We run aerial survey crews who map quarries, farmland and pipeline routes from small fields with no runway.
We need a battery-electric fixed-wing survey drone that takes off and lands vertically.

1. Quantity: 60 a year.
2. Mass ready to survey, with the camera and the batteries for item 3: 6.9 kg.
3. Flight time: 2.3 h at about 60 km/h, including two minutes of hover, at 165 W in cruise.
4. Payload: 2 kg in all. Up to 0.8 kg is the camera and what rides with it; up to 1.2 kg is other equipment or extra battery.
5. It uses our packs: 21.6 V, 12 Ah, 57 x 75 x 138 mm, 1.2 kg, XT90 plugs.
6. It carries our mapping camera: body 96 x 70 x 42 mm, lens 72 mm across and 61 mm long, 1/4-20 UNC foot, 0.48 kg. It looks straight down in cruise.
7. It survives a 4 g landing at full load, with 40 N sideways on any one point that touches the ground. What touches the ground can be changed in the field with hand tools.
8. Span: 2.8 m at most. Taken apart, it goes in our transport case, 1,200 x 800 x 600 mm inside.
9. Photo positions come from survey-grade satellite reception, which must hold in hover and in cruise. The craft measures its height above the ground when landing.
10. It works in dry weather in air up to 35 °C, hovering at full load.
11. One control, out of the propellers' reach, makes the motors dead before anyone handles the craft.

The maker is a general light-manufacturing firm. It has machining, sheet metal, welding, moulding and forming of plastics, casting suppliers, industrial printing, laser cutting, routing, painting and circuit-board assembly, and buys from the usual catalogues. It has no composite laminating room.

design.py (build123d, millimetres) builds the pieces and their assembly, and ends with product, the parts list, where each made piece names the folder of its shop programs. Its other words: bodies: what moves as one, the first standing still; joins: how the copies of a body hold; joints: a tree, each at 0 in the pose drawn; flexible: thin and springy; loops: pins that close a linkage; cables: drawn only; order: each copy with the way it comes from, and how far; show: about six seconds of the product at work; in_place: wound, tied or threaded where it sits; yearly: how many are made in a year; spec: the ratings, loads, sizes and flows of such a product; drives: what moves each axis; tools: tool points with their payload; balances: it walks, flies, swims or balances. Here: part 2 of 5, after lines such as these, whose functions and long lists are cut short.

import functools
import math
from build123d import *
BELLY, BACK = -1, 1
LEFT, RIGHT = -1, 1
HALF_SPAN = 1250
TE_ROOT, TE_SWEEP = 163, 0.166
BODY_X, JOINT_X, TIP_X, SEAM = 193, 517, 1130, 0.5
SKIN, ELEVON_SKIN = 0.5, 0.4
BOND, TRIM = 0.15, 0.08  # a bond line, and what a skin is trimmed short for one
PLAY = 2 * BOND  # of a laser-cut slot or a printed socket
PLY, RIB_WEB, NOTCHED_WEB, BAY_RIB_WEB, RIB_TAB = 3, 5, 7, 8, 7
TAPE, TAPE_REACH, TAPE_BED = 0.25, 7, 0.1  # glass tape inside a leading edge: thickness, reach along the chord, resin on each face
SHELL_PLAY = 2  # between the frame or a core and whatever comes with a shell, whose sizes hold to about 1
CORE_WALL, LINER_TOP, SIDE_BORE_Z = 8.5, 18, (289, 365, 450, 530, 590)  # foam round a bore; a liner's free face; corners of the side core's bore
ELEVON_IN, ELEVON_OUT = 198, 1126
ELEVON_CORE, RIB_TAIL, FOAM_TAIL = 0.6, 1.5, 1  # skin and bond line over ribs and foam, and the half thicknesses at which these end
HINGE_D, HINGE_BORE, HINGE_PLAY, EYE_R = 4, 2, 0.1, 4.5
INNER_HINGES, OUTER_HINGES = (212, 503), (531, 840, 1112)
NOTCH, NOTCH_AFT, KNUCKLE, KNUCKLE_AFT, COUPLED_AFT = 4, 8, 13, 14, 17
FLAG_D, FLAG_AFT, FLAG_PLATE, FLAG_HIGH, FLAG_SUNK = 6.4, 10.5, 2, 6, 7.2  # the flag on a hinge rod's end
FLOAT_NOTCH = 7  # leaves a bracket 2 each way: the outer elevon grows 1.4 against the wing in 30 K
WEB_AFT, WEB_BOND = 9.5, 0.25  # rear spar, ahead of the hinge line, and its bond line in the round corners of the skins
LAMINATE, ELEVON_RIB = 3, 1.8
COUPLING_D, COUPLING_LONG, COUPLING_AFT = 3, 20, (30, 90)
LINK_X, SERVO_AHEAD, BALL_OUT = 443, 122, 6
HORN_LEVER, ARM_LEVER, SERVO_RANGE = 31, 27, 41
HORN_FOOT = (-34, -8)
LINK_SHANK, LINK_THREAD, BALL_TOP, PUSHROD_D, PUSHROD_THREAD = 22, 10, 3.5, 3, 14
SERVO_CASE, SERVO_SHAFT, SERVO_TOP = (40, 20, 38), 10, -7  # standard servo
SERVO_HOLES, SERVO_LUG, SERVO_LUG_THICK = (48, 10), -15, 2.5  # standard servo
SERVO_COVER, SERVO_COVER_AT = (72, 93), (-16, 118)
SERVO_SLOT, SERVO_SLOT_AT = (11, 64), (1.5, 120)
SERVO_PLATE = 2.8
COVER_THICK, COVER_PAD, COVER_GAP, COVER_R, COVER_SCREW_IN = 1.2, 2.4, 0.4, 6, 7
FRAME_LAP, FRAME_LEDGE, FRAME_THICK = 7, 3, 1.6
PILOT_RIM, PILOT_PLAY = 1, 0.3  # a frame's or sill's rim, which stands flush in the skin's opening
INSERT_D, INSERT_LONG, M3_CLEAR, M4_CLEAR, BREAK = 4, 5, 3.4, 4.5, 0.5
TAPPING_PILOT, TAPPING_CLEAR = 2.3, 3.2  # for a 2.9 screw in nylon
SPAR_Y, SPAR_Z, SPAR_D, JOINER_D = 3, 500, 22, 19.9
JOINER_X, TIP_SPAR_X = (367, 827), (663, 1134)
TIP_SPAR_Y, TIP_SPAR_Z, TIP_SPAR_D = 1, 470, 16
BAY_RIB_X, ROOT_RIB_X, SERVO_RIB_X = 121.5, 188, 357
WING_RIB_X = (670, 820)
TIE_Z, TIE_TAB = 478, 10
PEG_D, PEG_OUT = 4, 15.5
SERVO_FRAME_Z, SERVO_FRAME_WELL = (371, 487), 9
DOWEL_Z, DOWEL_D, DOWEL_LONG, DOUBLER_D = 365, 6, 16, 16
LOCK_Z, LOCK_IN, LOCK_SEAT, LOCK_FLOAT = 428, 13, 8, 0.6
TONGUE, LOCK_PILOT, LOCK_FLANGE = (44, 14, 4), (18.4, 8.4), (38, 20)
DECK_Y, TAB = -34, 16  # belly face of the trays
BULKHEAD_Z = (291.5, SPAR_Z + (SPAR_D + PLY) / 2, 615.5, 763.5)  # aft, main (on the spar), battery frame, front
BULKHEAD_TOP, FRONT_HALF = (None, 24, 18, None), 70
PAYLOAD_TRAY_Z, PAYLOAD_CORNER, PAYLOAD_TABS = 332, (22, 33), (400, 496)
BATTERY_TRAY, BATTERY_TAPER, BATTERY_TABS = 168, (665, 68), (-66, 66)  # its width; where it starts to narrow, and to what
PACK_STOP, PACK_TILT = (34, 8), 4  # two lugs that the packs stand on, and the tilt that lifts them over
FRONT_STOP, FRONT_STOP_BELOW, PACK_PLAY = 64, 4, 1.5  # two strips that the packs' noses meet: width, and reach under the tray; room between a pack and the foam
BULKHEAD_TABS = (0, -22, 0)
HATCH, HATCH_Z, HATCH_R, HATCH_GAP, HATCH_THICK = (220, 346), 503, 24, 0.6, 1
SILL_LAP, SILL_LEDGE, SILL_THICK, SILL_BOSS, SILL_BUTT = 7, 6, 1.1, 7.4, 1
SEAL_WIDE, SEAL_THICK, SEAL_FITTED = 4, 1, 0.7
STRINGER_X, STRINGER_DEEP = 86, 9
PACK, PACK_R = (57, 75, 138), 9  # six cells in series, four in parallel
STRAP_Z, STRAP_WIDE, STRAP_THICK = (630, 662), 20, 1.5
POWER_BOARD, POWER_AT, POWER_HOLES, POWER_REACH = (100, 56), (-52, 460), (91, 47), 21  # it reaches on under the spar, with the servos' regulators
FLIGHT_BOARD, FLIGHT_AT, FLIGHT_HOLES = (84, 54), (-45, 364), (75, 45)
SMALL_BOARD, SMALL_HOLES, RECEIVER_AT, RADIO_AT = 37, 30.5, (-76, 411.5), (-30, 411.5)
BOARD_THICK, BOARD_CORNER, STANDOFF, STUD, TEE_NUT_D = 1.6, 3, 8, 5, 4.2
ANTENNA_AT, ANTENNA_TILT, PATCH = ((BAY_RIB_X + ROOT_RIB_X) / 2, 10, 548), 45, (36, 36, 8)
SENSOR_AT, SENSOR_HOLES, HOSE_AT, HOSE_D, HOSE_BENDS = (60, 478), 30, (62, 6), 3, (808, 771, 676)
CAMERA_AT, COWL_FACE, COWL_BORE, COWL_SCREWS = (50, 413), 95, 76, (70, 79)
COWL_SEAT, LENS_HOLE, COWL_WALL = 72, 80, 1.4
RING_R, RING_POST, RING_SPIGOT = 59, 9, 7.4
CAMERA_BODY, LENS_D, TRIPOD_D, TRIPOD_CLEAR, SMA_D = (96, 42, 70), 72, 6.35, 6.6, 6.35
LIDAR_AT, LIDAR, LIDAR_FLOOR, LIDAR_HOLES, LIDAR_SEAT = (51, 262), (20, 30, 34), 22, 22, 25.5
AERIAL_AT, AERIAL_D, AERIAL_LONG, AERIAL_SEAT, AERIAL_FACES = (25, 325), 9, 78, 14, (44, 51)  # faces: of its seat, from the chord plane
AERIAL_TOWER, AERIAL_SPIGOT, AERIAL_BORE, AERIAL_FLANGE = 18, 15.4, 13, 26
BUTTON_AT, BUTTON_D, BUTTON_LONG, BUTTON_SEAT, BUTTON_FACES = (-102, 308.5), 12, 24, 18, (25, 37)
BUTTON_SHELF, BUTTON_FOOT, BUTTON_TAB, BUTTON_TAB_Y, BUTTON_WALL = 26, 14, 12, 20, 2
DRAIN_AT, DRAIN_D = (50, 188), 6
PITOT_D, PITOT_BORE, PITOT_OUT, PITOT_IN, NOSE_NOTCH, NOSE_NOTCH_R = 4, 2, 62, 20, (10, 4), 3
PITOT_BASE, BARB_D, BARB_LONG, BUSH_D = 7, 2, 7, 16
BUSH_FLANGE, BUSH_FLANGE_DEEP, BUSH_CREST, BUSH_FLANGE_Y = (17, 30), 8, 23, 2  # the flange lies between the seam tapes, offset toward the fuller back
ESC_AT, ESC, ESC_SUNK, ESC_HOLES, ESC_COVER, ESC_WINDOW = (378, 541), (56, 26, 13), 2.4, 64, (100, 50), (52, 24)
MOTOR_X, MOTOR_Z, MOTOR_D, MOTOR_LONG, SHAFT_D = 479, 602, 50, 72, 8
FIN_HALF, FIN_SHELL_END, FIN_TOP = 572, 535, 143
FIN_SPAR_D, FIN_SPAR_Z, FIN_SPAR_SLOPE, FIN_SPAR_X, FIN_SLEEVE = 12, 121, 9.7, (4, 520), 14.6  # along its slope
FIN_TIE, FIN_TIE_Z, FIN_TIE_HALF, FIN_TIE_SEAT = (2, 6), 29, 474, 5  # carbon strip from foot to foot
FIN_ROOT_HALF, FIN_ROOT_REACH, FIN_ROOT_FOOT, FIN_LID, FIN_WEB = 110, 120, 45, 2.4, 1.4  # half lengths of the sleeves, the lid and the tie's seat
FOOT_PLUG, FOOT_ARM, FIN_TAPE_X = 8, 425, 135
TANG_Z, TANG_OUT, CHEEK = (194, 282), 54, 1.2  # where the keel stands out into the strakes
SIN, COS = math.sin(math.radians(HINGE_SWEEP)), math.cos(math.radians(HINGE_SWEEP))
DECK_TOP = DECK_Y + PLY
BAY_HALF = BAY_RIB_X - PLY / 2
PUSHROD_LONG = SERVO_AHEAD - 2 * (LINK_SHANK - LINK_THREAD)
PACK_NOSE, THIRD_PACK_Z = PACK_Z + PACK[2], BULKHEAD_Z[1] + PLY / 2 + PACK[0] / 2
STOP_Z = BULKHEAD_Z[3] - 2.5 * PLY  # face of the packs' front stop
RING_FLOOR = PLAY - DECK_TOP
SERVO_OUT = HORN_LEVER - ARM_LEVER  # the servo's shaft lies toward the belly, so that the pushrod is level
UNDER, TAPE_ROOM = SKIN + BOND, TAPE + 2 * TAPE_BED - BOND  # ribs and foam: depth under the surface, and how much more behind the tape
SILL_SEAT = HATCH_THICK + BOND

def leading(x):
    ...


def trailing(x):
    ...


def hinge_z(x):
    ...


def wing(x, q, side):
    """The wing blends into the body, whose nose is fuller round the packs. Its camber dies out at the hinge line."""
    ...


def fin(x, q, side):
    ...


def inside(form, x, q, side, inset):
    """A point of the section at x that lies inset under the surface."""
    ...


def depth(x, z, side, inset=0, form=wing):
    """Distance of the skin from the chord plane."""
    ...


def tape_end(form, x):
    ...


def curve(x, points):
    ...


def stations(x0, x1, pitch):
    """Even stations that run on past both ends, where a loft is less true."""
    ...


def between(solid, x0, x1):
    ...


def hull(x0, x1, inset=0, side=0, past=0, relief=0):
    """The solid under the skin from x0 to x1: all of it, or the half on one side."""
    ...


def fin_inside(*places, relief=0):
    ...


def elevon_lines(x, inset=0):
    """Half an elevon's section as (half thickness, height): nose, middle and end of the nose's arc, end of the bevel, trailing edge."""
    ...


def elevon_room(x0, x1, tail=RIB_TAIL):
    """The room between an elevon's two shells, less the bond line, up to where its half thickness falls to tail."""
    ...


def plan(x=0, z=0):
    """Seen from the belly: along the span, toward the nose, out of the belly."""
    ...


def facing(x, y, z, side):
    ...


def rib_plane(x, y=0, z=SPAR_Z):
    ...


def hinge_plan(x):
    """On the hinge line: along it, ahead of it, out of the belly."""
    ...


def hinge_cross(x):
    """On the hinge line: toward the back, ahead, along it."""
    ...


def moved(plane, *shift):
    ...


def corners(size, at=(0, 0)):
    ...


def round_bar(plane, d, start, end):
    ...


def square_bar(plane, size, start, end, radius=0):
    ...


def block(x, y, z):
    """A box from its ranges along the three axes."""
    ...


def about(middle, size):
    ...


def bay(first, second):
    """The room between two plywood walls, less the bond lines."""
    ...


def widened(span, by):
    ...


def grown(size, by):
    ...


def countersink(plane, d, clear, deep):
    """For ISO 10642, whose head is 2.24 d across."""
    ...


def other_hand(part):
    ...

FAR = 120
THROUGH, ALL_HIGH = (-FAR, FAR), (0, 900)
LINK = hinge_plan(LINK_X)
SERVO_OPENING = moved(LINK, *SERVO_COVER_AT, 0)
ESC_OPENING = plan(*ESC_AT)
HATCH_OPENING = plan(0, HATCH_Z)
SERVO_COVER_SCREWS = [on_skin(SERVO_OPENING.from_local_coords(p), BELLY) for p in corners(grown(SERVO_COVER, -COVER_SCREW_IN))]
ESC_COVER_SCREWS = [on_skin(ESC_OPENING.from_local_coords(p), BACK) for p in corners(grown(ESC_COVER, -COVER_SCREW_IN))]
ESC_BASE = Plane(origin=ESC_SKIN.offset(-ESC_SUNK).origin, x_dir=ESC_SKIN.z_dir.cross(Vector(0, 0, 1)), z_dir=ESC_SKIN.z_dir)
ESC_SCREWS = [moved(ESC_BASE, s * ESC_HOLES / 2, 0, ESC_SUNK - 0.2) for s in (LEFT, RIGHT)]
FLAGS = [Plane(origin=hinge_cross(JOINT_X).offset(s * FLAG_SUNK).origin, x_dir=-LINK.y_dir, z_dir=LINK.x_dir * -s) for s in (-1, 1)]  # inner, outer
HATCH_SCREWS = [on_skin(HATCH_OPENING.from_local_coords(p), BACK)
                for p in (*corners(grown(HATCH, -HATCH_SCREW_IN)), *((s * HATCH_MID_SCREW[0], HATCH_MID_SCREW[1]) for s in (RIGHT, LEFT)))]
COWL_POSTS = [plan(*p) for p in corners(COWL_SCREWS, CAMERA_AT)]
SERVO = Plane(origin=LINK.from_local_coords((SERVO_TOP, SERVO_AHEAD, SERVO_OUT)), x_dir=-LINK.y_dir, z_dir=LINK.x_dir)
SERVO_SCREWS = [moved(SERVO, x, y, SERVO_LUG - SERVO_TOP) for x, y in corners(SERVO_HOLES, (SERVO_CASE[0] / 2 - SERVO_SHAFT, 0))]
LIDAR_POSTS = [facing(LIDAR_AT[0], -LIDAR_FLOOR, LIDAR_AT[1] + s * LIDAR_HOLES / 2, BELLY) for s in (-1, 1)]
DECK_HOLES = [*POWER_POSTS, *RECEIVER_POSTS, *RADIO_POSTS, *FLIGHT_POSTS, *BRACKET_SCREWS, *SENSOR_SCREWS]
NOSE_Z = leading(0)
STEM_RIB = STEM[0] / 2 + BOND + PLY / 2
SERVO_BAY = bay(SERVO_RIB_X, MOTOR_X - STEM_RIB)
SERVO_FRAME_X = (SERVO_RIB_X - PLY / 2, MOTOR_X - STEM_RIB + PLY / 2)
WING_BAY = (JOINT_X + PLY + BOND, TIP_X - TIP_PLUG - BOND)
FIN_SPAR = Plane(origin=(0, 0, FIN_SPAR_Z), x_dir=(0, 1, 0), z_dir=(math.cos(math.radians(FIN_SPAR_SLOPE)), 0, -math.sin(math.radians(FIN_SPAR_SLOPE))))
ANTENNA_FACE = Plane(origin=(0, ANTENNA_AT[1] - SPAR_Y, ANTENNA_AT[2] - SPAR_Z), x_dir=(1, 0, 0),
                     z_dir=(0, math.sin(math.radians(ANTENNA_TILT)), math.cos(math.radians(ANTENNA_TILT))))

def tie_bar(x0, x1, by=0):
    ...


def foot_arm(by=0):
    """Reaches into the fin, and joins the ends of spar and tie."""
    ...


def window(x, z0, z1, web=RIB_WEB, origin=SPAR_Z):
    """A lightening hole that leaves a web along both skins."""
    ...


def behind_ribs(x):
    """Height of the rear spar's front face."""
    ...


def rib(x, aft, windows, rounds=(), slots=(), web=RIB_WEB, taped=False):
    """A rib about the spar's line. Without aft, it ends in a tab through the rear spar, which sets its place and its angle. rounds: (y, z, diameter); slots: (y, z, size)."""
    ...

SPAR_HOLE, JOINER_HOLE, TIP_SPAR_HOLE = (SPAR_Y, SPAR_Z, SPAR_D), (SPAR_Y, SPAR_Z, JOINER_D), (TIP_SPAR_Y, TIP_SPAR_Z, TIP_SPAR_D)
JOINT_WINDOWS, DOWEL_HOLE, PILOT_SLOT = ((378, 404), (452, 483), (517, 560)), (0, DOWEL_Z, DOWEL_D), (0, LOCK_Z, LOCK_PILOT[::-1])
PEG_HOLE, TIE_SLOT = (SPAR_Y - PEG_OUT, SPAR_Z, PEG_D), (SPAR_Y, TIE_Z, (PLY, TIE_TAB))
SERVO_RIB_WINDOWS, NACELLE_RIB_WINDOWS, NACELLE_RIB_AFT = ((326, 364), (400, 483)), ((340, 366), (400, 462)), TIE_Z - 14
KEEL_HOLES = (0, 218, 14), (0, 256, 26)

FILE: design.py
def notched_rib(x, windows, slots=()):
    """The servo frame laps over it, in a notch that leaves the frame free to lie 2 off its place."""
    z0, z1 = widened(SERVO_FRAME_Z, SHELL_PLAY)
    floor = [(-depth(x + PLY / 2, z, BELLY, UNDER + FRAME_THICK + BOND), z - SPAR_Z) for z in (z0 + (z1 - z0) * k / 6 for k in range(7))]
    with BuildPart() as part:
        add(rib(x, None, windows, [SPAR_HOLE], slots, NOTCHED_WEB))
        with BuildSketch():
            with BuildLine():
                Spline(*floor)
                Polyline(floor[-1], (-FAR, z1 - SPAR_Z), (-FAR, z0 - SPAR_Z), floor[0])
            make_face()
        extrude(amount=PLY, both=True, mode=Mode.SUBTRACT)
    return part.part


def make_servo_rib():
    """Ends in a fork round the spar, clear of the speed controller's frame."""
    with BuildPart() as part:
        add(notched_rib(SERVO_RIB_X, SERVO_RIB_WINDOWS))
        split(bisect_by=Plane.XZ.offset(-SPAR_D / 4))
    return part.part


def make_inner_nacelle_rib():
    with BuildPart() as part:
        add(notched_rib(MOTOR_X - STEM_RIB, NACELLE_RIB_WINDOWS, [TIE_SLOT]))
        with BuildSketch():
            add(window(MOTOR_X - STEM_RIB + PLY / 2, 519, 563))  # for the motor's leads
        extrude(amount=PLY, both=True, mode=Mode.SUBTRACT)
    return part.part


def make_outer_nacelle_rib():
    """Its blunt nose leaves room for a fillet of glue behind the seam, which has no tape here."""
    x = MOTOR_X + STEM_RIB
    return rib(x, NACELLE_RIB_AFT, ((519, 561),), [SPAR_HOLE], [TIE_SLOT, (0, leading(x), (SPAR_D, 4))])


def make_nacelle_tie():
    """Holds the two nacelle ribs at the stem's width, and in line."""
    with BuildPart() as tie:
        with BuildSketch():
            Rectangle(2 * STEM_RIB - PLY, TIE_TAB + 2 * PLY)
            Rectangle(2 * STEM_RIB + PLY, TIE_TAB)
        extrude(amount=PLY / 2, both=True)
    return tie.part


def joint_rib(x, hole):
    """The rear spar's end lies in a notch in its tail."""
    aft = hinge_z(x + PLY / 2) + WEB_AFT / COS
    return rib(x, aft, JOINT_WINDOWS, [hole, DOWEL_HOLE], [PILOT_SLOT, (0, aft, (RIB_TAB, 2 * PLY))])


def make_joint_rib():
    return joint_rib(JOINT_X - PLY / 2, SPAR_HOLE)


def make_wing_root_rib():
    return joint_rib(JOINT_X + PLY / 2, JOINER_HOLE)


def wing_rib(x):
    windows = (behind_ribs(x + PLY / 2) + 8, TIP_SPAR_Z - TIP_SPAR_D / 2 - 8), (SPAR_Z + 16, leading(x) - 19)
    return rib(x, None, windows, [TIP_SPAR_HOLE, JOINER_HOLE], taped=True)


def make_wing_rib_a():
    return wing_rib(WING_RIB_X[0])


def make_wing_rib_b():
    return wing_rib(WING_RIB_X[1])


def make_keel():
    """Its tangs stand out through both skins into the strakes, and take the fin's load."""
    front = BULKHEAD_Z[0] - PLY / 2
    heights = [front + (trailing(0) + 5 - front) * k / 6 for k in range(7)]
    belly, back = ([(side * depth(PLY / 2, z, side, UNDER), z - front) for z in heights] for side in (BELLY, BACK))
    with BuildPart() as keel:
        with BuildSketch():
            with BuildLine():
                Spline(*belly)
                Spline(*back)
                Line(belly[-1], back[-1])
                Polyline(belly[0], (-TAB / 2, 0), (-TAB / 2, PLY), (TAB / 2, PLY), (TAB / 2, 0), back[0])
            make_face()
            with Locations((0, sum(TANG_Z) / 2 - front)):
                RectangleRounded(2 * TANG_OUT, TANG_Z[1] - TANG_Z[0], 2)
            for y, z, d in KEEL_HOLES:
                with Locations((y, z - front)):
                    Circle(d / 2, mode=Mode.SUBTRACT)
        extrude(amount=PLY / 2, both=True)
    return keel.part


def rear_spar(x0, x1, hinges, ribs):
    """Stands behind the wing's rear wall, from the rib face at x0 to the one at x1. It has a slot for each rib's tab, and a tab of its own at the wing joint."""
    start, end = (WEB_AFT + PLY) * SIN / COS, (x1 - x0 + WEB_AFT * SIN) / COS
    runs = [start + (end - start) * (k / 8) ** 1.5 for k in range(9)]
    places = [hinge_plan(x0).from_local_coords((u, WEB_AFT)) for u in runs]
    belly, back = ([(u, side * depth(p.X, p.Z, side, SKIN + WEB_BOND)) for u, p in zip(runs, places)] for side in (BELLY, BACK))
    with BuildPart() as spar:
        with BuildSketch():
            with BuildLine():
                Spline(*belly)
                Spline(*back)
                Line(belly[0], back[0])
                Line(belly[-1], back[-1])
            make_face()
            with Locations(*(((x - x0) / COS, 0) for x in hinges)):
                Rectangle(LAMINATE + PLAY, 2 * EYE_R + PLAY, mode=Mode.SUBTRACT)
            with Locations(*(((x - x0 + (WEB_AFT + PLY / 2) * SIN) / COS, 0) for x in ribs)):
                Rectangle(PLY * (1 + SIN) / COS + BOND, RIB_TAB + PLAY, mode=Mode.SUBTRACT)
            with Locations((end if x1 < JOINT_X else start, 0)):
                Rectangle(2 * (PLY - PLAY), RIB_TAB)
        extrude(amount=PLY / 2, both=True)
    return spar.part


def make_inner_rear_spar():
    return rear_spar(ROOT_RIB_X + PLY / 2, JOINT_X - PLY, INNER_HINGES, (SERVO_RIB_X, MOTOR_X - STEM_RIB))


def make_outer_rear_spar():
    return rear_spar(JOINT_X + PLY, TIP_X, OUTER_HINGES, WING_RIB_X)


def bulkhead(k, windows, slots, half=BAY_HALF):
    """Lies on the skins; all but the front one are tabbed into the bay ribs. windows and slots: (x, y, size)."""
    z, top = BULKHEAD_Z[k], BULKHEAD_TOP[k]
    runs = [half * i / 8 for i in range(-8, 9)]
    belly, back = ([(x, side * min(depth(x, z + dz, side, SKIN + BOND / 2) for dz in (-PLY / 2, PLY / 2))) for x in runs] for side in (BELLY, BACK))
    with BuildPart() as part:
        with BuildSketch():
            with BuildLine():
                Spline(*belly)
                if top:
                    back = [(-half, top), (half, top)]
                    Line(*back)
                else:
                    Spline(*back)
                Line(belly[0], back[0])
                Line(belly[-1], back[-1])
            make_face()
            if half == BAY_HALF:
                with Locations((0, BULKHEAD_TABS[k])):
                    Rectangle(2 * (BAY_HALF + PLY), TAB)
            for x, y, size in windows:
                with Locations((x, y)):
                    RectangleRounded(*size, 5, mode=Mode.SUBTRACT)
            for x, y, size in slots:
                with Locations((x, y)):
                    Rectangle(*grown(size, PLAY / 2), mode=Mode.SUBTRACT)
        extrude(amount=PLY / 2, both=True)
    return part.part


def make_aft_bulkhead():
    """Its tabs run on through the bay ribs, and set the root ribs."""
    with BuildPart() as part:
        add(bulkhead(0, [(s * x, 0, size) for s in (LEFT, RIGHT) for x, size in ((39, (52, 48)), (92, (34, 26)))],
                     [(0, 0, (PLY, TAB)), (BUTTON_AT[0], BUTTON_TAB_Y, (BUTTON_TAB, PLY))]))
        with BuildSketch(), Locations((0, BULKHEAD_TABS[0])):
            Rectangle(2 * ROOT_RIB_X - PLY, TAB)
            Rectangle(2 * ROOT_RIB_X + PLY, RIB_TAB)
            Rectangle(2 * BAY_HALF, TAB, mode=Mode.SUBTRACT)
        extrude(amount=PLY / 2, both=True)
    return part.part


def make_main_bulkhead():
    """Stands on the spar, and takes the battery tray's load in hover."""
    return bulkhead(1, [(0, -48, (84, 18)), *((x, -3, (36, 34)) for x in (-88, -29, 29, 88))], [(x, DECK_Y + PLY / 2, (TAB, PLY)) for x in BATTERY_TABS])


def make_battery_frame():
    """Cradles the battery tray; its two lugs stand up through the tray behind the packs."""
    with BuildPart() as frame:
        add(bulkhead(2, [(0, -50, (60, 14)), *((s * 102, -8, (20, 34)) for s in (LEFT, RIGHT))], []))
        with BuildSketch():
            with Locations((0, DECK_Y)):
                Rectangle(BATTERY_TRAY + PLAY, FAR, align=(Align.CENTER, Align.MIN))
                with GridLocations(PACK[0], 0, 2, 1):
                    Rectangle(PACK_STOP[0], PLY + PACK_STOP[1], align=(Align.CENTER, Align.MIN), mode=Mode.SUBTRACT)
        extrude(amount=PLY, both=True, mode=Mode.SUBTRACT)
    return frame.part


def make_front_bulkhead():
    with BuildPart() as part:
        add(bulkhead(3, [(0, 50, (44, 14)), *((s * PACK[0] / 2, 9, (44, 54)) for s in (LEFT, RIGHT))], [(0, DECK_Y + PLY / 2, (2 * TAB, PLY))], FRONT_HALF))
        with Locations(HOSE_AT):
            Hole(HOSE_D + 1)
    return part.part


def make_pack_stop():
    """Two of these lie against the front bulkhead, on the battery tray's tab. They are low, so that a pack can tilt."""
    with BuildPart() as stop:
        with BuildSketch():
            with Locations((0, DECK_Y - FRONT_STOP_BELOW)):
                RectangleRounded(FRONT_STOP, FRONT_STOP_BELOW + PLY + PACK_STOP[1], 3, align=(Align.CENTER, Align.MIN))
            with Locations((0, DECK_Y + PLY / 2)):
                Rectangle(2 * TAB + PLAY, PLY + PLAY, mode=Mode.SUBTRACT)
        extrude(amount=PLY / 2, both=True)
    return stop.part


def both_edges(edge, origin):
    """Corners of a tray's outline, from those (x, z) of its right edge."""
    return [(x, z - origin) for x, z in (*edge, *((-x, z) for x, z in reversed(edge)))]


def battery_outline(origin, by=0):
    shoulder, front = BATTERY_TAPER
    return both_edges([(BATTERY_TRAY / 2 + by, BULKHEAD_Z[1] + PLY / 2), (BATTERY_TRAY / 2 + by, shoulder), (front / 2 + by, STOP_Z)], origin)


def payload_outline(origin, by=0):
    wide, long = PAYLOAD_CORNER
    return both_edges([(BAY_HALF + by - wide, PAYLOAD_TRAY_Z - by), (BAY_HALF + by, PAYLOAD_TRAY_Z + long - by), (BAY_HALF + by, BULKHEAD_Z[1] - PLY / 2)], origin)


def make_battery_tray():
    """Two packs lie side by side in the nose. A third, or what the payload weighs over 0.8 kg, is strapped across behind them. Its origin is on the main bulkhead."""
    aft = BULKHEAD_Z[1] + PLY / 2
    stops = BULKHEAD_Z[2] - aft
    straps = [(PACK[2] / 2, THIRD_PACK_Z - aft), *((PACK[0], z - aft) for z in STRAP_Z)]
    with BuildPart() as tray:
        with BuildSketch():
            Polygon(*battery_outline(aft), align=None)
            with Locations(*((x, 0) for x in BATTERY_TABS)):
                Rectangle(TAB, 2 * PLY)
            with Locations((0, STOP_Z - aft)):
                Rectangle(2 * TAB, 3 * PLY, align=(Align.CENTER, Align.MIN))
            with Locations(*((s * (x + STRAP_THICK), y) for s in (LEFT, RIGHT) for x, y in straps)):
                Rectangle(2 * STRAP_THICK, STRAP_WIDE + 2, mode=Mode.SUBTRACT)
            with Locations((0, stops)), GridLocations(PACK[0], 0, 2, 1):
                Rectangle(PACK_STOP[0] + PLAY, PLY + PLAY, mode=Mode.SUBTRACT)
            for middle, size in ((stops / 2, (42, 76)), (stops + PACK[2] / 2 - 10, (38, 76))):
                with Locations((0, middle)), GridLocations(PACK[0], 0, 2, 1):
                    RectangleRounded(*size, 8, mode=Mode.SUBTRACT)
        extrude(amount=PLY / 2, both=True)
    return tray.part


def make_payload_tray():
    """The cowl ring's posts stand on its belly face, and the aerial's seat on an ear."""
    front = BULKHEAD_Z[1] - PLY / 2
    with BuildPart() as tray:
        with BuildSketch():
            Polygon(*payload_outline(front), align=None)
            with Locations(*((0, z - front) for z in PAYLOAD_TABS)):
                Rectangle(2 * (BAY_HALF + PLY), TAB)
            with Locations((AERIAL_AT[0], AERIAL_AT[1] - front)):
                RectangleRounded(AERIAL_FLANGE, AERIAL_FLANGE, 4)
                Rectangle(AERIAL_SPIGOT + PLAY, AERIAL_SPIGOT + PLAY, mode=Mode.SUBTRACT)
            with Locations((CAMERA_AT[0], CAMERA_AT[1] - front)):
                Circle(LENS_HOLE / 2, mode=Mode.SUBTRACT)
                with GridLocations(*COWL_SCREWS, 2, 2):
                    Circle((RING_SPIGOT + PLAY) / 2, mode=Mode.SUBTRACT)
            with Locations(*((x, z - front) for x, z in DECK_HOLES)):
                Circle(TEE_NUT_D / 2, mode=Mode.SUBTRACT)
            for (x, z), size in ((POWER_AT, (76, 44)), (FLIGHT_AT, (58, 40)), (RECEIVER_AT, (18, 30)), (RADIO_AT, (18, 30)), *(((x, SPAR_Z - 3), (72, 14)) for x in (POWER_AT[0], CAMERA_AT[0]))):
                with Locations((x, z - front)):
                    RectangleRounded(*size, 6, mode=Mode.SUBTRACT)
        extrude(amount=PLY / 2, both=True)
    return tray.part


def make_hatch_stringer():
    heights = [HATCH_Z + (HATCH[1] / 2 - 14) * k / 4 for k in range(-4, 5)]
    top = [(depth(STRINGER_X + PLY / 2, z, BACK, SILL_SEAT), z - SPAR_Z) for z in heights]
    bottom = [(y - STRINGER_DEEP, z) for y, z in top]
    with BuildPart() as stringer:
        with BuildSketch():
            with BuildLine():
                Spline(*top)
                Spline(*bottom)
                Line(top[0], bottom[0])
                Line(top[-1], bottom[-1])
            make_face()
        extrude(amount=PLY / 2, both=True)
    return stringer.part


def make_dowel_doubler():
    with BuildPart() as ring:
        with BuildSketch():
            Circle(DOUBLER_D / 2)
            Circle((DOWEL_D + PLAY) / 2, mode=Mode.SUBTRACT)
        extrude(amount=PLY / 2, both=True)
    return ring.part


# ---------------------------------------------------------------- elevon ribs, hinges and horns


# Each rib: where its web starts, the hinge that it forks round, the side of its pin bosses, and how far aft it runs if it ends in the foam
ROOT_RIB, HORN_RIB, INNER_COUPLING = (ELEVON_IN, INNER_HINGES[0], 0, None), (LINK_X + 5, None, 0, 130), (JOINT_X - SEAM - ELEVON_RIB, INNER_HINGES[1], -1, None)
OUTER_COUPLING, HINGE_RIB, TIP_RIB_END = (JOINT_X + SEAM, OUTER_HINGES[0], 1, None), (OUTER_HINGES[1] + KNUCKLE / 2 - ELEVON_RIB, OUTER_HINGES[1], 0, 40), (ELEVON_OUT - ELEVON_RIB, OUTER_HINGES[2], 0, None)
COUPLINGS = [rib_plane(JOINT_X, 0, hinge_z(JOINT_X) - aft) for aft in COUPLING_AFT]


def rib_blank(x, hinge, coupled, tail, by=0):
    """Nose block, web and pin bosses of an elevon's rib."""
    reach = (x, x + ELEVON_RIB, *(about(hinge, KNUCKLE) if hinge else (LINK_X - 5, LINK_X + 10)))
    x0, x1, nose = min(reach), max(reach), COUPLED_AFT if coupled else KNUCKLE_AFT if hinge else 8 - HORN_FOOT[0]
    return [block((x0 - by, x1 + by), THROUGH, (hinge_z(x0) - nose - by, SPAR_Z)), block((x - by, x + ELEVON_RIB + by), THROUGH, (hinge_z(x) - tail - by if tail else 0, SPAR_Z)),
            *(round_bar(pin, 7 + 2 * by, *sorted((0, coupled * (COUPLING_LONG / 2 + 2 + by)))) for pin in COUPLINGS if coupled)]


def elevon_rib(x, hinge, coupled, tail):
    """It is bonded in on a waxed rod, with a gauge strip through its slot and the shells' notch. Only the knuckle at the wing joint holds the elevon endwise."""
    nose, *rest = rib_blank(x, hinge, coupled, tail)
    box = nose.bounding_box()
    with BuildPart() as part:
        add(elevon_room(box.min.X, box.max.X))
        add(block((box.min.X - 1, box.max.X + 1), THROUGH, (0, box.min.Z)).cut(*rest), mode=Mode.SUBTRACT)
        add(round_bar(hinge_cross(x), HINGE_D + PLAY, 3 if x == ELEVON_IN else -30, -1 if x == TIP_RIB_END[0] else 30), mode=Mode.SUBTRACT)
        if hinge:
            add(square_bar(hinge_plan(hinge), (LAMINATE + 0.4 if coupled else FLOAT_NOTCH, 2 * EYE_R + 4), -20, 20), mode=Mode.SUBTRACT)
        else:
            add(square_bar(moved(LINK, 0, sum(HORN_FOOT) / 2, 0), (LAMINATE + PLAY, HORN_FOOT[1] - HORN_FOOT[0] + PLAY), -20, 20), mode=Mode.SUBTRACT)
        if coupled:
            add([round_bar(pin, COUPLING_D + PLAY, -20, 20) for pin in COUPLINGS], mode=Mode.SUBTRACT)
            flag = FLAGS[coupled > 0]
            with BuildSketch(moved(flag, FLAG_AFT / 2, 0, 0)):
                SlotCenterToCenter(FLAG_AFT, FLAG_D + 0.4)
            extrude(amount=2 * FLAG_SUNK, mode=Mode.SUBTRACT)
            add(round_bar(moved(flag, FLAG_AFT, 0, 0), TAPPING_PILOT, -9, 0), mode=Mode.SUBTRACT)
    return part.part


def make_elevon_root_rib():
    return elevon_rib(*ROOT_RIB)


def make_horn_rib():
    return elevon_rib(*HORN_RIB)


def make_inner_coupling_rib():
    return elevon_rib(*INNER_COUPLING)


def make_outer_coupling_rib():
    return elevon_rib(*OUTER_COUPLING)


def make_elevon_hinge_rib():
    return elevon_rib(*HINGE_RIB)


def make_elevon_tip_rib():
    return elevon_rib(*TIP_RIB_END)


def make_hinge_flag():
    """Bonded on a hinge rod's end, and screwed into the coupling rib. With the outer wing off and the screw out, pliers draw the rod by the fin."""
    with BuildPart() as flag:
        with BuildSketch(), Locations((FLAG_AFT / 2, 0)):
            SlotCenterToCenter(FLAG_AFT, FLAG_D)
        extrude(amount=FLAG_PLATE)
        add([round_bar(Plane.XY, FLAG_D, 0, FLAG_HIGH), block((0, FLAG_AFT - FLAG_D / 2), about(0, 1.6), (0, FLAG_HIGH - 0.6))])
        add([round_bar(Plane.XY, HINGE_D + 0.2, 0, FLAG_HIGH), round_bar(moved(Plane.XY, FLAG_AFT, 0, 0), TAPPING_CLEAR, 0, FLAG_PLATE)], mode=Mode.SUBTRACT)
    return flag.part


def make_hinge_bracket():
    shoulder = WEB_AFT + PLY
    with BuildPart() as bracket:
        with BuildSketch() as outline:
            Circle(EYE_R)
            Rectangle(2 * EYE_R, shoulder, align=(Align.CENTER, Align.MIN))
            with Locations((0, shoulder)):
                Rectangle(2 * EYE_R + 5, 5, align=(Align.CENTER, Align.MIN))
            fillet(outline.vertices().group_by(Axis.Y)[-1], 1)
            with Locations((-EYE_R, shoulder - 1.1), (EYE_R, shoulder - 1.1)):
                Circle(1.1, mode=Mode.SUBTRACT)  # cutter's relief
            Circle((HINGE_D + HINGE_PLAY) / 2, mode=Mode.SUBTRACT)
        extrude(amount=LAMINATE / 2, both=True)
    return bracket.part


def make_horn():
    """Passes through the elevon and ends flush with its back."""
    *_, (thick, crest), (edge, rear) = elevon_lines(LINK_X)
    flush = lambda w: thick + (edge - thick) * (hinge_z(LINK_X) + w - crest) / (rear - crest) - 0.2
    aft, front = HORN_FOOT
    with BuildPart() as horn:
        with BuildSketch() as outline:
            Polygon((flush(front), front), (-thick - 1, front), (-HORN_LEVER - EYE_R, EYE_R + 3), (-HORN_LEVER - EYE_R, -EYE_R + 1), (-thick - 2, aft), (flush(aft), aft), align=None)
            fillet(outline.vertices().group_by(Axis.X)[0], 3)
            fillet([v for v in outline.vertices() if abs(v.X + thick + 1) < 0.01], 3)
            with Locations((-HORN_LEVER, 0)):
                Circle(1.5, mode=Mode.SUBTRACT)
        extrude(amount=LAMINATE / 2, both=True)
    return horn.part


def make_pushrod():
    with BuildPart() as rod:
        Cylinder(PUSHROD_D / 2, PUSHROD_LONG, align=(Align.CENTER, Align.CENTER, Align.MIN))
        chamfer(rod.edges().filter_by(GeomType.CIRCLE), 0.3)
    return rod.part


# ---------------------------------------------------------------- foam cores and seam tapes
# Each bay of the frame has a core or liner of expanded polystyrene, cut to shape by hot wire and router, and glued in before the shells close.
# On it (E 5 MPa, G 2.3 MPa) a skin wrinkles at 14 MPa, and bears 0.1 MPa of pressure: 20 N from a fingertip. A 3 g gust puts 3.2 MPa into the wing's skin.
# A landing rod with 90 N along it and 40 N across it puts 5 MPa of shear there; the tip spar takes the rest of the torque.


def strip(foam, x=(-HALF_SPAN, HALF_SPAN), y=THROUGH, z=ALL_HIGH):
    return foam & block(x, y, z)


def carved(foam, *rooms):
    with BuildPart() as core:
        add(foam)
        for room in rooms:
            add(room, mode=Mode.SUBTRACT)
    return core.part


def prism(outline, low, high):
    """Along y, from corners (x, z)."""
    return Solid.extrude(Face(Wire.make_polygon([(x, low, z) for x, z in outline])), (0, high - low, 0))


def before_edge(foam):
    """Foam ends short of the body's trailing edge, which is filled with glue."""
    return foam.split(Plane(origin=(0, 0, trailing(0) + 5), z_dir=(-TE_SWEEP, 0, 1)))


def wing_foam(x0, x1, hinges):
    """From the tape to the rear spar, whose hinge brackets come into their pockets from aft."""
    foam = hull(x0, x1, UNDER, relief=TAPE_ROOM).split(Plane(origin=hinge_plan(0).from_local_coords((0, WEB_AFT + PLY + BOND)), z_dir=LINK.y_dir))
    return foam.cut(*(square_bar(moved(hinge_plan(x), 0, WEB_AFT + PLY, 0), (LAMINATE + 3, 12), -EYE_R - 3, EYE_R + 3) for x in hinges))


def joint_rooms(side):
    """Round the lock's block and the dowel's doubler, on one side of the wing joint."""
    return [block((JOINT_X, JOINT_X + side * (TONGUE[0] - LOCK_IN - 4)), (-LOCK_FLANGE[1] / 2 - 1, FAR if side < 0 else LOCK_FLANGE[1] / 2 + 1), about(LOCK_Z, LOCK_FLANGE[0] + 1)),
            round_bar(rib_plane(JOINT_X, 0, DOWEL_Z), DOUBLER_D + 1, *sorted((0, side * (DOWEL_LONG - PLY))))]


def spar_room(hole, span):
    y, z, d = hole
    return round_bar(rib_plane(0, y, z), d + PLAY, *widened(span, BOND))

@functools.cache
def inner_foam():
    """From the root rib to the wing joint. Its wells open toward the shells that bring their frames, and its chamber and ducts toward the ribs."""
    root = ROOT_RIB_X + PLY / 2 + BOND
    servo = [block(widened(SERVO_FRAME_X, SHELL_PLAY), (-FAR, -SERVO_FRAME_WELL), widened(SERVO_FRAME_Z, SHELL_PLAY)), square_bar(SERVO_OPENING, SERVO_COVER, -SERVO_CASE[1] / 2, FAR, COVER_R)]
    controller = square_bar(ESC_OPENING, grown(ESC_COVER, FRAME_LAP + SHELL_PLAY), -FAR, 0, COVER_R + FRAME_LAP)
    ducts = [block((root - 1, 256), (-8, 22), (425, 553)), square_bar(rib_plane(0, 5, ESC_AT[1] - 2), (16, 28), root, MOTOR_X, 6), square_bar(rib_plane(0, -1, 436), (18, 50), root - 1, 385, 8)]
    return carved(wing_foam(root, JOINT_X - PLY - BOND, INNER_HINGES), spar_room(SPAR_HOLE, (0, JOINT_X)), *servo, controller, *ducts, *joint_rooms(-1))


@functools.cache
def make_right_inner_core():
    return strip(inner_foam(), (0, bay(ROOT_RIB_X, SERVO_RIB_X)[1]))


@functools.cache
def make_right_servo_core():
    return strip(inner_foam(), SERVO_BAY)


@functools.cache
def make_right_lock_core():
    return strip(inner_foam(), (bay(MOTOR_X - STEM_RIB, JOINT_X)[0], JOINT_X), z=(0, NACELLE_RIB_AFT - BOND))


@functools.cache
def outer_foam():
    return carved(wing_foam(*WING_BAY, OUTER_HINGES[:2]), *joint_rooms(1), spar_room(JOINER_HOLE, JOINER_X), spar_room(TIP_SPAR_HOLE, TIP_SPAR_X))


@functools.cache
def make_right_wing_root_core():
    return strip(outer_foam(), (0, bay(JOINT_X, WING_RIB_X[0])[1]))


@functools.cache
def make_right_wing_middle_core():
    return strip(outer_foam(), bay(*WING_RIB_X))


@functools.cache
def make_right_wing_core():
    return strip(outer_foam(), (bay(WING_RIB_X[1], TIP_X)[0], TIP_X))


@functools.cache
def make_right_side_core():
    """A ring between bay rib and root rib. It slides on over the spar, the satellite antenna and the aft bulkhead's arm."""
    def bore(x):
        belly, back = ([(x, side * (depth(x, z, side) - CORE_WALL), z) for z in SIDE_BORE_Z] for side in (BELLY, BACK))
        return Wire.make_polygon(belly + back[::-1])

    span = bay(BAY_RIB_X, ROOT_RIB_X)
    return carved(before_edge(hull(*span, UNDER, relief=TAPE_ROOM)), Solid.make_loft([bore(x) for x in widened(span, 1)], ruled=True))


def body_foam(z, x=(-HALF_SPAN, HALF_SPAN), y=THROUGH):
    return strip(hull(*bay(-BAY_RIB_X, BAY_RIB_X), UNDER, relief=TAPE_ROOM), x, y, z)


@functools.cache
def tail_foam():
    """Ties the keel to both skins, which carry the fin's load out to the ribs. A duct leads water to the drain."""
    x, z = DRAIN_AT
    foam = before_edge(body_foam((0, BULKHEAD_Z[0] - PLY / 2 - BOND), (PLY / 2 + BOND, HALF_SPAN)))
    return carved(foam, round_bar(Plane.XY.shift_origin((x, 0, 0)), DRAIN_D + 2, z - DRAIN_D / 2 - 1, SPAR_Z), round_bar(plan(x, z), DRAIN_D, 0, FAR))


def make_right_tail_core():
    wide, long = grown(LIDAR[::2], FRAME_LAP + SHELL_PLAY)
    return carved(tail_foam(), block(about(LIDAR_AT[0], wide), (-FAR, 6), (LIDAR_AT[1] - long / 2, SPAR_Z)))


def make_payload_liner():
    """Fills the belly up to the payload tray, round the cowl ring, the aerial's seat and the tee nuts."""
    under = DECK_Y - BOND
    return carved(body_foam(bay(*BULKHEAD_Z[:2]), y=(-FAR, -LINER_TOP)), prism(payload_outline(0, 1), under, 0), prism(corners((AERIAL_FLANGE + 2,) * 2, AERIAL_AT), under, 0),
                  round_bar(plan(*CAMERA_AT), 2 * RING_R + 2, 0, FAR), round_bar(plan(*AERIAL_AT), AERIAL_FLANGE + 2, 0, FAR), *(round_bar(plan(*p), 11, 0, PLY - DECK_Y) for p in DECK_HOLES))


def make_back_liner():
    """Between the aft bulkhead and the hatch's sill, beside the button's seat."""
    return body_foam((bay(*BULKHEAD_Z[:2])[0], HATCH_Z - HATCH[1] / 2 - SILL_LAP - SHELL_PLAY), (BUTTON_AT[0] + BUTTON_SHELF / 2 + 1, HALF_SPAN), (LINER_TOP, FAR))


def strap_room(half, first, last):
    """Under the tray; a new strap can be threaded through it."""
    return block(about(0, 2 * (half + PLY + 1)), (DECK_Y - 2 * STRAP_THICK, 0), widened((first, last), STRAP_WIDE / 2 + 2))


def make_battery_liner():
    return carved(body_foam(bay(*BULKHEAD_Z[1:3]), y=(-FAR, -LINER_TOP)), prism(battery_outline(0, 1), DECK_Y - BOND, 0), strap_room(PACK[2] / 2, THIRD_PACK_Z, THIRD_PACK_Z))


def pack_room(tilt):
    """Round both packs, as they lie or as they are tilted about their noses."""
    nose = Plane(origin=(0, DECK_TOP, PACK_NOSE), x_dir=(1, 0, 0), z_dir=(0, -math.sin(math.radians(tilt)), math.cos(math.radians(tilt))))
    return square_bar(moved(nose, 0, PACK[1] / 2, 0), grown((2 * PACK[0], PACK[1]), PACK_PLAY), -PACK[2], 20, PACK_R + PACK_PLAY)


def make_belly_nose_liner():
    stop = block(about(0, FRONT_STOP + 2), (DECK_Y - FRONT_STOP_BELOW - 1, 0), (STOP_Z - 1, NOSE_Z))
    return carved(body_foam(bay(*BULKHEAD_Z[2:]), y=(-FAR, -BOND / 2)), prism(battery_outline(0, 1), DECK_Y - BOND, 0), pack_room(0), strap_room(PACK[0], *STRAP_Z), stop)


def make_back_nose_liner():
    foam = body_foam((HATCH_Z + HATCH[1] / 2 + SILL_LAP + SHELL_PLAY, bay(*BULKHEAD_Z[2:])[1]), y=(BOND / 2, FAR))
    return carved(foam, pack_room(PACK_TILT), block((0, HOSE_AT[0] + HOSE_D + 1), (0, HOSE_AT[1] + HOSE_D + 2), ALL_HIGH))


def make_nose_core():
    """Backs the front bulkhead. A slot leads the hoses from it to the probe's bush."""
    aft, (x, y), r = BULKHEAD_Z[3] + PLY / 2 + BOND, HOSE_AT, HOSE_D + 2
    slot = prism([(-r, aft - 1), (x + r, aft - 1), (x + r, HOSE_BENDS[1] + 2), (r, HOSE_BENDS[0] + r), (-r, HOSE_BENDS[0] + r)], -r, y + r)
    return carved(body_foam((aft, NOSE_Z - BUSH_FLANGE_DEEP - 1)), slot, round_bar(Plane.XY, BUSH_D + 2, HOSE_BENDS[0], NOSE_Z))


def make_left_inner_core():
    return other_hand(make_right_inner_core())


def make_left_servo_core():
    return other_hand(make_right_servo_core())


def make_left_lock_core():
    return other_hand(make_right_lock_core())


def make_left_wing_root_core():
    return other_hand(make_right_wing_root_core())


def make_left_wing_middle_core():
    return other_hand(make_right_wing_middle_core())


def make_left_wing_core():
    return other_hand(make_right_wing_core())


def make_left_side_core():
    return other_hand(make_right_side_core())


def make_left_tail_core():
    return other_hand(tail_foam())


def elevon_foam(*ribs):
    """The ribs drop into notches that run right through it, and the hinge rod runs free in its bore."""
    boxes = [room.bounding_box() for row in ribs for room in rib_blank(*row, BOND)]
    return carved(elevon_room(ribs[0][0] + ELEVON_RIB / 2, ribs[-1][0] + ELEVON_RIB / 2, FOAM_TAIL),
                  *(block((box.min.X, box.max.X), THROUGH, (box.min.Z, box.max.Z)) for box in boxes), round_bar(hinge_cross(0), HINGE_D + 1, 0, HALF_SPAN))


def make_inner_elevon_core():
    return elevon_foam(ROOT_RIB, HORN_RIB, INNER_COUPLING)


def make_outer_elevon_core():
    return elevon_foam(OUTER_COUPLING, HINGE_RIB, TIP_RIB_END)


def make_fin_core():
    """One of two halves that close over the fin's truss."""
    with BuildPart() as core:
        add(fin_inside(0, FIN_SHELL_END - FOOT_PLUG - BOND, relief=TAPE_ROOM))
        split(bisect_by=Plane.XY.offset(FIN_TOP - FIN_LID - BOND), keep=Keep.BOTTOM)
        split(bisect_by=facing(0, BOND / 2, 0, BACK))
        for room in (*fin_root_half(BOND), *foot_arm(BOND), round_bar(FIN_SPAR, FIN_SPAR_D + PLAY, *FIN_SPAR_X), tie_bar(0, FIN_TIE_HALF, BOND)):
            add(room, mode=Mode.SUBTRACT)
        mirror(about=Plane.YZ)
    return core.part


def seam_tape(form, x0, x1, pitch):
    """Laps the seam of a leading edge by 10 or more on each shell."""
    def section(x):
        end = tape_end(form, x)
        faces = [[(side * h, z) for h, z in (inside(form, x, end * k / 6, side, SKIN + TAPE_BED + inset) for k in range(7))] for inset in (0, TAPE) for side in (BELLY, BACK)]
        return Wire([*(curve(x, points) for points in faces), *(Edge.make_line((x, *faces[k][-1]), (x, *faces[k + 2][-1])) for k in (0, 1))])
    return between(Solid.make_loft([section(x) for x in stations(x0, x1, pitch)]), x0, x1)


@functools.cache
def make_right_inner_tape():
    return seam_tape(wing, 9, SERVO_BAY[1], 14)


def make_left_inner_tape():
    return other_hand(make_right_inner_tape())


@functools.cache
def make_right_wing_tape():
    return seam_tape(wing, *WING_BAY, 35)


def make_left_wing_tape():
    return other_hand(make_right_wing_tape())


def make_fin_tape():
    return seam_tape(fin, FIN_TAPE_X, FOOT_ARM - 2, 20)


# ---------------------------------------------------------------- covers, frames and seats


def skin_layer(x, half, side, outer, inner, blank):
    """The part of a blank that lies between two depths under the skin."""
    layer = blank & hull(x - half, x + half, outer, side)
    return layer.cut(hull(x - half - 1, x + half + 1, inner, side, 1))


def outward(plane, size, side, radius):
    """A prism through one skin."""
    return square_bar(plane, size, *sorted((-side * 4, -side * FAR)), radius)


def cover_plate(opening, size, side, screws):
    with BuildPart() as cover:
        add(skin_layer(opening.origin.X, 70, side, 0, COVER_THICK, outward(opening, size, side, COVER_R)))
        for screw in screws:
            add(round_bar(screw, 8.4, -COVER_PAD, -COVER_THICK / 2))
    return cover.part


def cover_frame(opening, size, side, screws, blank):
    """Bonded under the skin round an opening, in which its rim locates it; the cover lies on its ledge."""
    x, under, by = opening.origin.X, SKIN + BOND, COVER_GAP + PILOT_RIM
    ring = blank - square_bar(opening, grown(size, -FRAME_LEDGE), -FAR, FAR, 3)
    rim = outward(opening, grown(size, by), side, COVER_R + by) - square_bar(opening, size, -FAR, FAR, COVER_R)
    recess = outward(opening, grown(size, COVER_GAP), side, COVER_R + COVER_GAP) - hull(x - 70, x + 70, COVER_THICK + BOND, side, 1)
    with BuildPart() as frame:
        add(skin_layer(x, 70, side, under, under + FRAME_THICK, ring))
        add(skin_layer(x, 70, side, 0, under + FRAME_THICK * 0.75, rim))
        add(recess, mode=Mode.SUBTRACT)
        for screw in screws:
            add(round_bar(screw, 11.4, -COVER_PAD - 1.5, -COVER_THICK - 0.6))
            add(round_bar(screw, 8, -COVER_PAD - INSERT_LONG - 1, -COVER_PAD - 1))
            add([round_bar(screw, 9.2, -COVER_PAD, 2), round_bar(screw, INSERT_D, -12, 0)], mode=Mode.SUBTRACT)
    return frame.part


@functools.cache
def make_right_servo_cover():
    """The servo is screwed to two posts on the inside, and its arm works in the slot."""
    foot = SERVO_LUG - SERVO_LUG_THICK - SERVO_TOP
    posts = [square_bar(moved(SERVO, SERVO_CASE[0] / 2 - SERVO_SHAFT + s * (SERVO_CASE[0] / 2 + 4.6), 0, 0), (8.6, 60), foot - 9, foot) for s in (-1, 1)]
    inner = square_bar(LINK, (400, 400), SERVO_OUT + 1 - SERVO_CASE[1] / 2, FAR) & hull(LINK_X - 80, LINK_X, COVER_THICK / 2)
    field = outward(SERVO_OPENING, grown(SERVO_COVER, -FRAME_LEDGE - 0.6), BELLY, 3).cut(*(round_bar(screw, 13, -20, 20) for screw in SERVO_COVER_SCREWS))
    with BuildPart() as cover:
        add(cover_plate(SERVO_OPENING, SERVO_COVER, BELLY, SERVO_COVER_SCREWS))
        add(skin_layer(SERVO_OPENING.origin.X, 70, BELLY, COVER_THICK / 4, SERVO_PLATE, field))  # stiff under the servo
        add([post & inner for post in posts])
        add(square_bar(moved(LINK, *SERVO_SLOT_AT, 0), SERVO_SLOT, 0, FAR, 4), mode=Mode.SUBTRACT)
        add([countersink(screw, 3, M3_CLEAR, 4) for screw in SERVO_COVER_SCREWS], mode=Mode.SUBTRACT)
        add([round_bar(screw, TAPPING_PILOT, -13, 0) for screw in SERVO_SCREWS], mode=Mode.SUBTRACT)
    return cover.part


def make_left_servo_cover():
    return other_hand(make_right_servo_cover())


@functools.cache
def make_right_servo_frame():
    """Spans the servo rib and the nacelle rib, and is bonded in their notches."""
    return cover_frame(SERVO_OPENING, SERVO_COVER, BELLY, SERVO_COVER_SCREWS, block(SERVO_FRAME_X, (-FAR, -4), SERVO_FRAME_Z))


def make_left_servo_frame():
    return other_hand(make_right_servo_frame())


@functools.cache
def make_right_controller_cover():
    """The speed controller's base lies on a flat pad under it, and shuts the window. The fins stand 10 out of the skin, along the propeller's wash and open at both ends."""
    with BuildPart() as cover:
        add(cover_plate(ESC_OPENING, ESC_COVER, BACK, ESC_COVER_SCREWS))
        add(square_bar(ESC_BASE, (ESC_HOLES + 10, ESC[1] + 2), 0, 2 * ESC_SUNK, 4) & hull(ESC_AT[0] - 70, ESC_AT[0] + 70, COVER_THICK / 2, BACK))
        add(square_bar(ESC_BASE, ESC_WINDOW, -1, 2 * ESC_SUNK, 1), mode=Mode.SUBTRACT)
        add([countersink(screw, 3, M3_CLEAR, 4) for screw in ESC_COVER_SCREWS], mode=Mode.SUBTRACT)
        for screw in ESC_SCREWS:
            add([round_bar(screw, M3_CLEAR, -ESC_SUNK, 0), round_bar(screw, 6.6, 0, 2)], mode=Mode.SUBTRACT)
    return cover.part


def make_left_controller_cover():
    return other_hand(make_right_controller_cover())


@functools.cache
def make_right_controller_frame():
    return cover_frame(ESC_OPENING, ESC_COVER, BACK, ESC_COVER_SCREWS, outward(ESC_OPENING, grown(ESC_COVER, FRAME_LAP), BACK, COVER_R + FRAME_LAP))


def make_left_controller_frame():
    return other_hand(make_right_controller_frame())


def hatch_ring(outer, inner):
    return outward(HATCH_OPENING, grown(HATCH, outer), BACK, HATCH_R + outer) - square_bar(HATCH_OPENING, grown(HATCH, inner), -FAR, FAR, HATCH_R + inner)


def make_hatch_seal():
    ledge = HATCH_THICK + SEAL_FITTED
    return skin_layer(0, BAY_HALF, BACK, ledge - SEAL_THICK, ledge - 0.02, hatch_ring(-HATCH_GAP, -HATCH_GAP - SEAL_WIDE))


@functools.cache
def hatch_sill(front):
    """A quarter of the ledge under the hatch's seal. Its rim is pushed into a corner of the skin's opening, which locates it both ways. The hatch is screwed down on the bosses."""
    screws, ledge = (HATCH_SCREWS[2], HATCH_SCREWS[4]) if front else (HATCH_SCREWS[1],), HATCH_THICK + SEAL_FITTED
    quarter = block((SILL_BUTT / 2, BODY_X), THROUGH, (HATCH_Z + SILL_BUTT / 2, NOSE_Z) if front else (0, HATCH_Z - SILL_BUTT / 2))
    recess = outward(HATCH_OPENING, grown(HATCH, HATCH_GAP), BACK, HATCH_R + HATCH_GAP) - hull(-BAY_HALF - 1, BAY_HALF + 1, ledge, BACK, 1)
    with BuildPart() as sill:
        add(skin_layer(0, BAY_HALF, BACK, UNDER, ledge + SILL_THICK, hatch_ring(SILL_LAP, -SILL_LEDGE) & quarter))
        add(skin_layer(0, BAY_HALF, BACK, 0, ledge + SILL_THICK / 2, hatch_ring(HATCH_GAP + PILOT_RIM, 0) & quarter))
        add(recess, mode=Mode.SUBTRACT)
        for screw in screws:
            add(round_bar(screw, 11, -SILL_SEAT - INSERT_LONG - 1, -ledge - 0.3))
            add(round_bar(screw, SILL_BOSS, -SILL_SEAT - 2, -SILL_SEAT))
            add(round_bar(screw, INSERT_D, -12, 0), mode=Mode.SUBTRACT)
    return sill.part


def make_right_front_sill():
    return hatch_sill(True)


def make_right_rear_sill():
    return hatch_sill(False)


def make_left_front_sill():
    return other_hand(hatch_sill(True))


def make_left_rear_sill():
    return other_hand(hatch_sill(False))


def make_cowl_ring():
    """Its posts stand in the payload tray, and the belly shell is bonded over it: what presses on the cowl goes straight into the frame."""
    axis, under = plan(*CAMERA_AT), SKIN + BOND
    with BuildPart() as ring:
        add(skin_layer(CAMERA_AT[0], 64, BELLY, under, under + 1.2, round_bar(axis, 2 * RING_R, 4, FAR) - round_bar(axis, LENS_HOLE + 12, 0, FAR)))
        add([round_bar(post, RING_POST, -DECK_Y, FAR) & hull(CAMERA_AT[0] - 64, CAMERA_AT[0] + 64, under + 0.6, BELLY) for post in COWL_POSTS])
        add([round_bar(post, RING_SPIGOT, RING_FLOOR, -DECK_Y) for post in COWL_POSTS])
        add([round_bar(post, INSERT_D, 0, FAR) for post in COWL_POSTS], mode=Mode.SUBTRACT)
    return ring.part


def make_aerial_seat():
    """Gives the aerial two flat faces in the sloping skin. Its tower stands in the payload tray's ear, with room inside for a socket wrench."""
    axis, under, (inner, outer) = plan(*AERIAL_AT), SKIN + BOND, AERIAL_FACES
    with BuildPart() as seat:
        add(skin_layer(AERIAL_AT[0], 20, BELLY, under, under + 1.2, round_bar(axis, AERIAL_FLANGE, 4, FAR)))
        add(square_bar(axis, (AERIAL_TOWER, AERIAL_TOWER), -DECK_Y, FAR, 4) & hull(AERIAL_AT[0] - 20, AERIAL_AT[0] + 20, under + 0.6, BELLY))
        add([square_bar(axis, (AERIAL_SPIGOT, AERIAL_SPIGOT), RING_FLOOR, -DECK_Y, 2), round_bar(axis, AERIAL_SEAT, inner, outer)])
        add([round_bar(axis, AERIAL_BORE, 0, inner), round_bar(axis, SMA_D + 0.35, 0, FAR)], mode=Mode.SUBTRACT)
    return seat.part


def make_button_seat():
    """A shelf under the skin, on a foot with two cheeks that is tabbed into the aft bulkhead."""
    (x, z), (inner, outer), aft = BUTTON_AT, BUTTON_FACES, BULKHEAD_Z[0] + PLY / 2
    axis, front = facing(x, 0, z, BACK), z + BUTTON_SHELF / 2
    with BuildPart() as seat:
        with BuildSketch(rib_plane(x, z=0)):
            Polygon((BUTTON_FOOT, aft), (FAR, aft), (FAR, front), (inner, front), (BUTTON_FOOT, aft + 2 * BUTTON_WALL), align=None)
        extrude(amount=BUTTON_SHELF / 2, both=True)
        add(hull(x - 20, x + 20, UNDER, BACK), mode=Mode.INTERSECT)
        add(block(about(x, BUTTON_SHELF - 2 * BUTTON_WALL), (0, inner), (aft + BUTTON_WALL, front)), mode=Mode.SUBTRACT)
        add([round_bar(axis, BUTTON_SEAT, inner, outer), block(about(x, BUTTON_TAB), about(BUTTON_TAB_Y, PLY), (aft - PLY + PLAY, aft))])
        add(round_bar(axis, BUTTON_D + 0.4, 0, FAR), mode=Mode.SUBTRACT)
    return seat.part


def make_lidar_seat():
    axis, size, under = plan(*LIDAR_AT), LIDAR[::2], SKIN + BOND
    with BuildPart() as seat:
        add(skin_layer(LIDAR_AT[0], 22, BELLY, under, under + 1.2, outward(axis, grown(size, FRAME_LAP), BELLY, 6)))
        add(square_bar(axis, grown(size, 1.6), LIDAR_FLOOR - 2, FAR, 3.5) & hull(LIDAR_AT[0] - 22, LIDAR_AT[0] + 22, under + 0.6, BELLY))
        add(square_bar(axis, grown(size, 0.4), LIDAR_FLOOR, FAR, 2.4), mode=Mode.SUBTRACT)
        add([round_bar(post, 8, -INSERT_LONG - 1, -1) for post in LIDAR_POSTS])
        add([round_bar(axis, 12, 0, FAR), *(round_bar(post, INSERT_D, -12, 0) for post in LIDAR_POSTS)], mode=Mode.SUBTRACT)  # the plug passes through
    return seat.part


# ---------------------------------------------------------------- printed fittings


def make_nose_bush():
    """Its flange is bonded under both shells. The crest on it fills their notch, and ends square where the skins' edges begin."""
    tip, under_skin = Plane(origin=(0, BUSH_FLANGE_Y, NOSE_Z)), hull(-14, 14, SKIN + BOND / 2)
    notch = square_bar(plan(0, NOSE_Z), grown((NOSE_NOTCH[0], 2 * NOSE_NOTCH[1]), -0.2), -FAR, FAR, NOSE_NOTCH_R)
    with BuildPart() as bush:
        add(round_bar(Plane.XY, BUSH_D, NOSE_Z - BUSH_D, NOSE_Z - BUSH_FLANGE_DEEP))
        add(square_bar(tip, BUSH_FLANGE, -BUSH_FLANGE_DEEP, 1, BUSH_D / 2) & under_skin)
        add(square_bar(tip, (NOSE_NOTCH[0], BUSH_CREST), -BUSH_FLANGE_DEEP, 1, NOSE_NOTCH_R + 1) & notch & hull(-14, 14))
        add(round_bar(Plane.XY, PITOT_BASE + PLAY, NOSE_Z - PITOT_IN, NOSE_Z + 1), mode=Mode.SUBTRACT)  # both hoses draw out through it with the probe
    return bush.part


def make_antenna_bracket():
    """Sits on the spar, pegged between two ribs, and tilts a satellite antenna halfway between nose and back."""
    foot, bar, half = ANTENNA_FACE.offset(-1).origin, rib_plane(0, -PEG_OUT, 0), (ROOT_RIB_X - BAY_RIB_X - PLY - BOND) / 2
    with BuildPart() as bracket:
        with BuildSketch(Plane.YZ):
            Circle(SPAR_D / 2 + 1.6)
        extrude(amount=6, both=True)
        with BuildSketch(Plane.YZ):
            tilt = Vector(ANTENNA_FACE.y_dir.Y, ANTENNA_FACE.y_dir.Z) * 14
            Polygon((-8, 0), (8, 0), tuple(Vector(foot.Y, foot.Z) + tilt)[:2], tuple(Vector(foot.Y, foot.Z) - tilt)[:2], align=None)
        extrude(amount=0.8, both=True)
        add(square_bar(ANTENNA_FACE, PATCH[:2], -1.4, 0, 4))
        add([round_bar(bar, PEG_D + 2.6, -half, half), round_bar(bar, PEG_D, -half - PLY, half + PLY)])
        add(round_bar(Plane.YZ, SPAR_D + PLAY, -7, 7), mode=Mode.SUBTRACT)
    return bracket.part


def make_lock_block():
    """In the centre section, on a pilot in the joint rib. The lock screw stands in a long hole, and draws the wing's tongue against the roof of the slot."""
    face, (_, wide, thick), mouth = LOCK_IN - PLY, TONGUE, LOCK_IN - PLAY
    slot, size = Plane.YZ.shift_origin((0, 0, -LOCK_FLOAT / 2)), (wide + 2 * LOCK_FLOAT, thick + LOCK_FLOAT)
    with BuildPart() as part:
        with BuildSketch(Plane.XY.offset(-thick - 1)):
            RectangleRounded(2 * face, wide + 5, 2)
        extrude(amount=LOCK_SEAT + thick + 1)
        add([square_bar(Plane.YZ, LOCK_FLANGE, face - 1.6, face, 4), square_bar(Plane.YZ, LOCK_PILOT, face, mouth)])
        with BuildSketch(Plane.XY.offset(LOCK_SEAT - 1)):
            SlotCenterToCenter(2 * LOCK_FLOAT, 10.6)
        extrude(amount=19.5 - LOCK_SEAT)
        add(square_bar(slot, size, -face, mouth), mode=Mode.SUBTRACT)
        with BuildSketch(slot.offset(mouth)):
            Rectangle(*grown(size, BREAK))
        extrude(amount=-1.5, taper=math.degrees(math.atan(BREAK / 1.5)), mode=Mode.SUBTRACT)
        for d, reach in ((M4_CLEAR, -20), (8, 12)):
            with BuildSketch(Plane.XY.offset(LOCK_SEAT)):
                SlotCenterToCenter(2 * LOCK_FLOAT, d)
            extrude(amount=reach, mode=Mode.SUBTRACT)
    return part.part
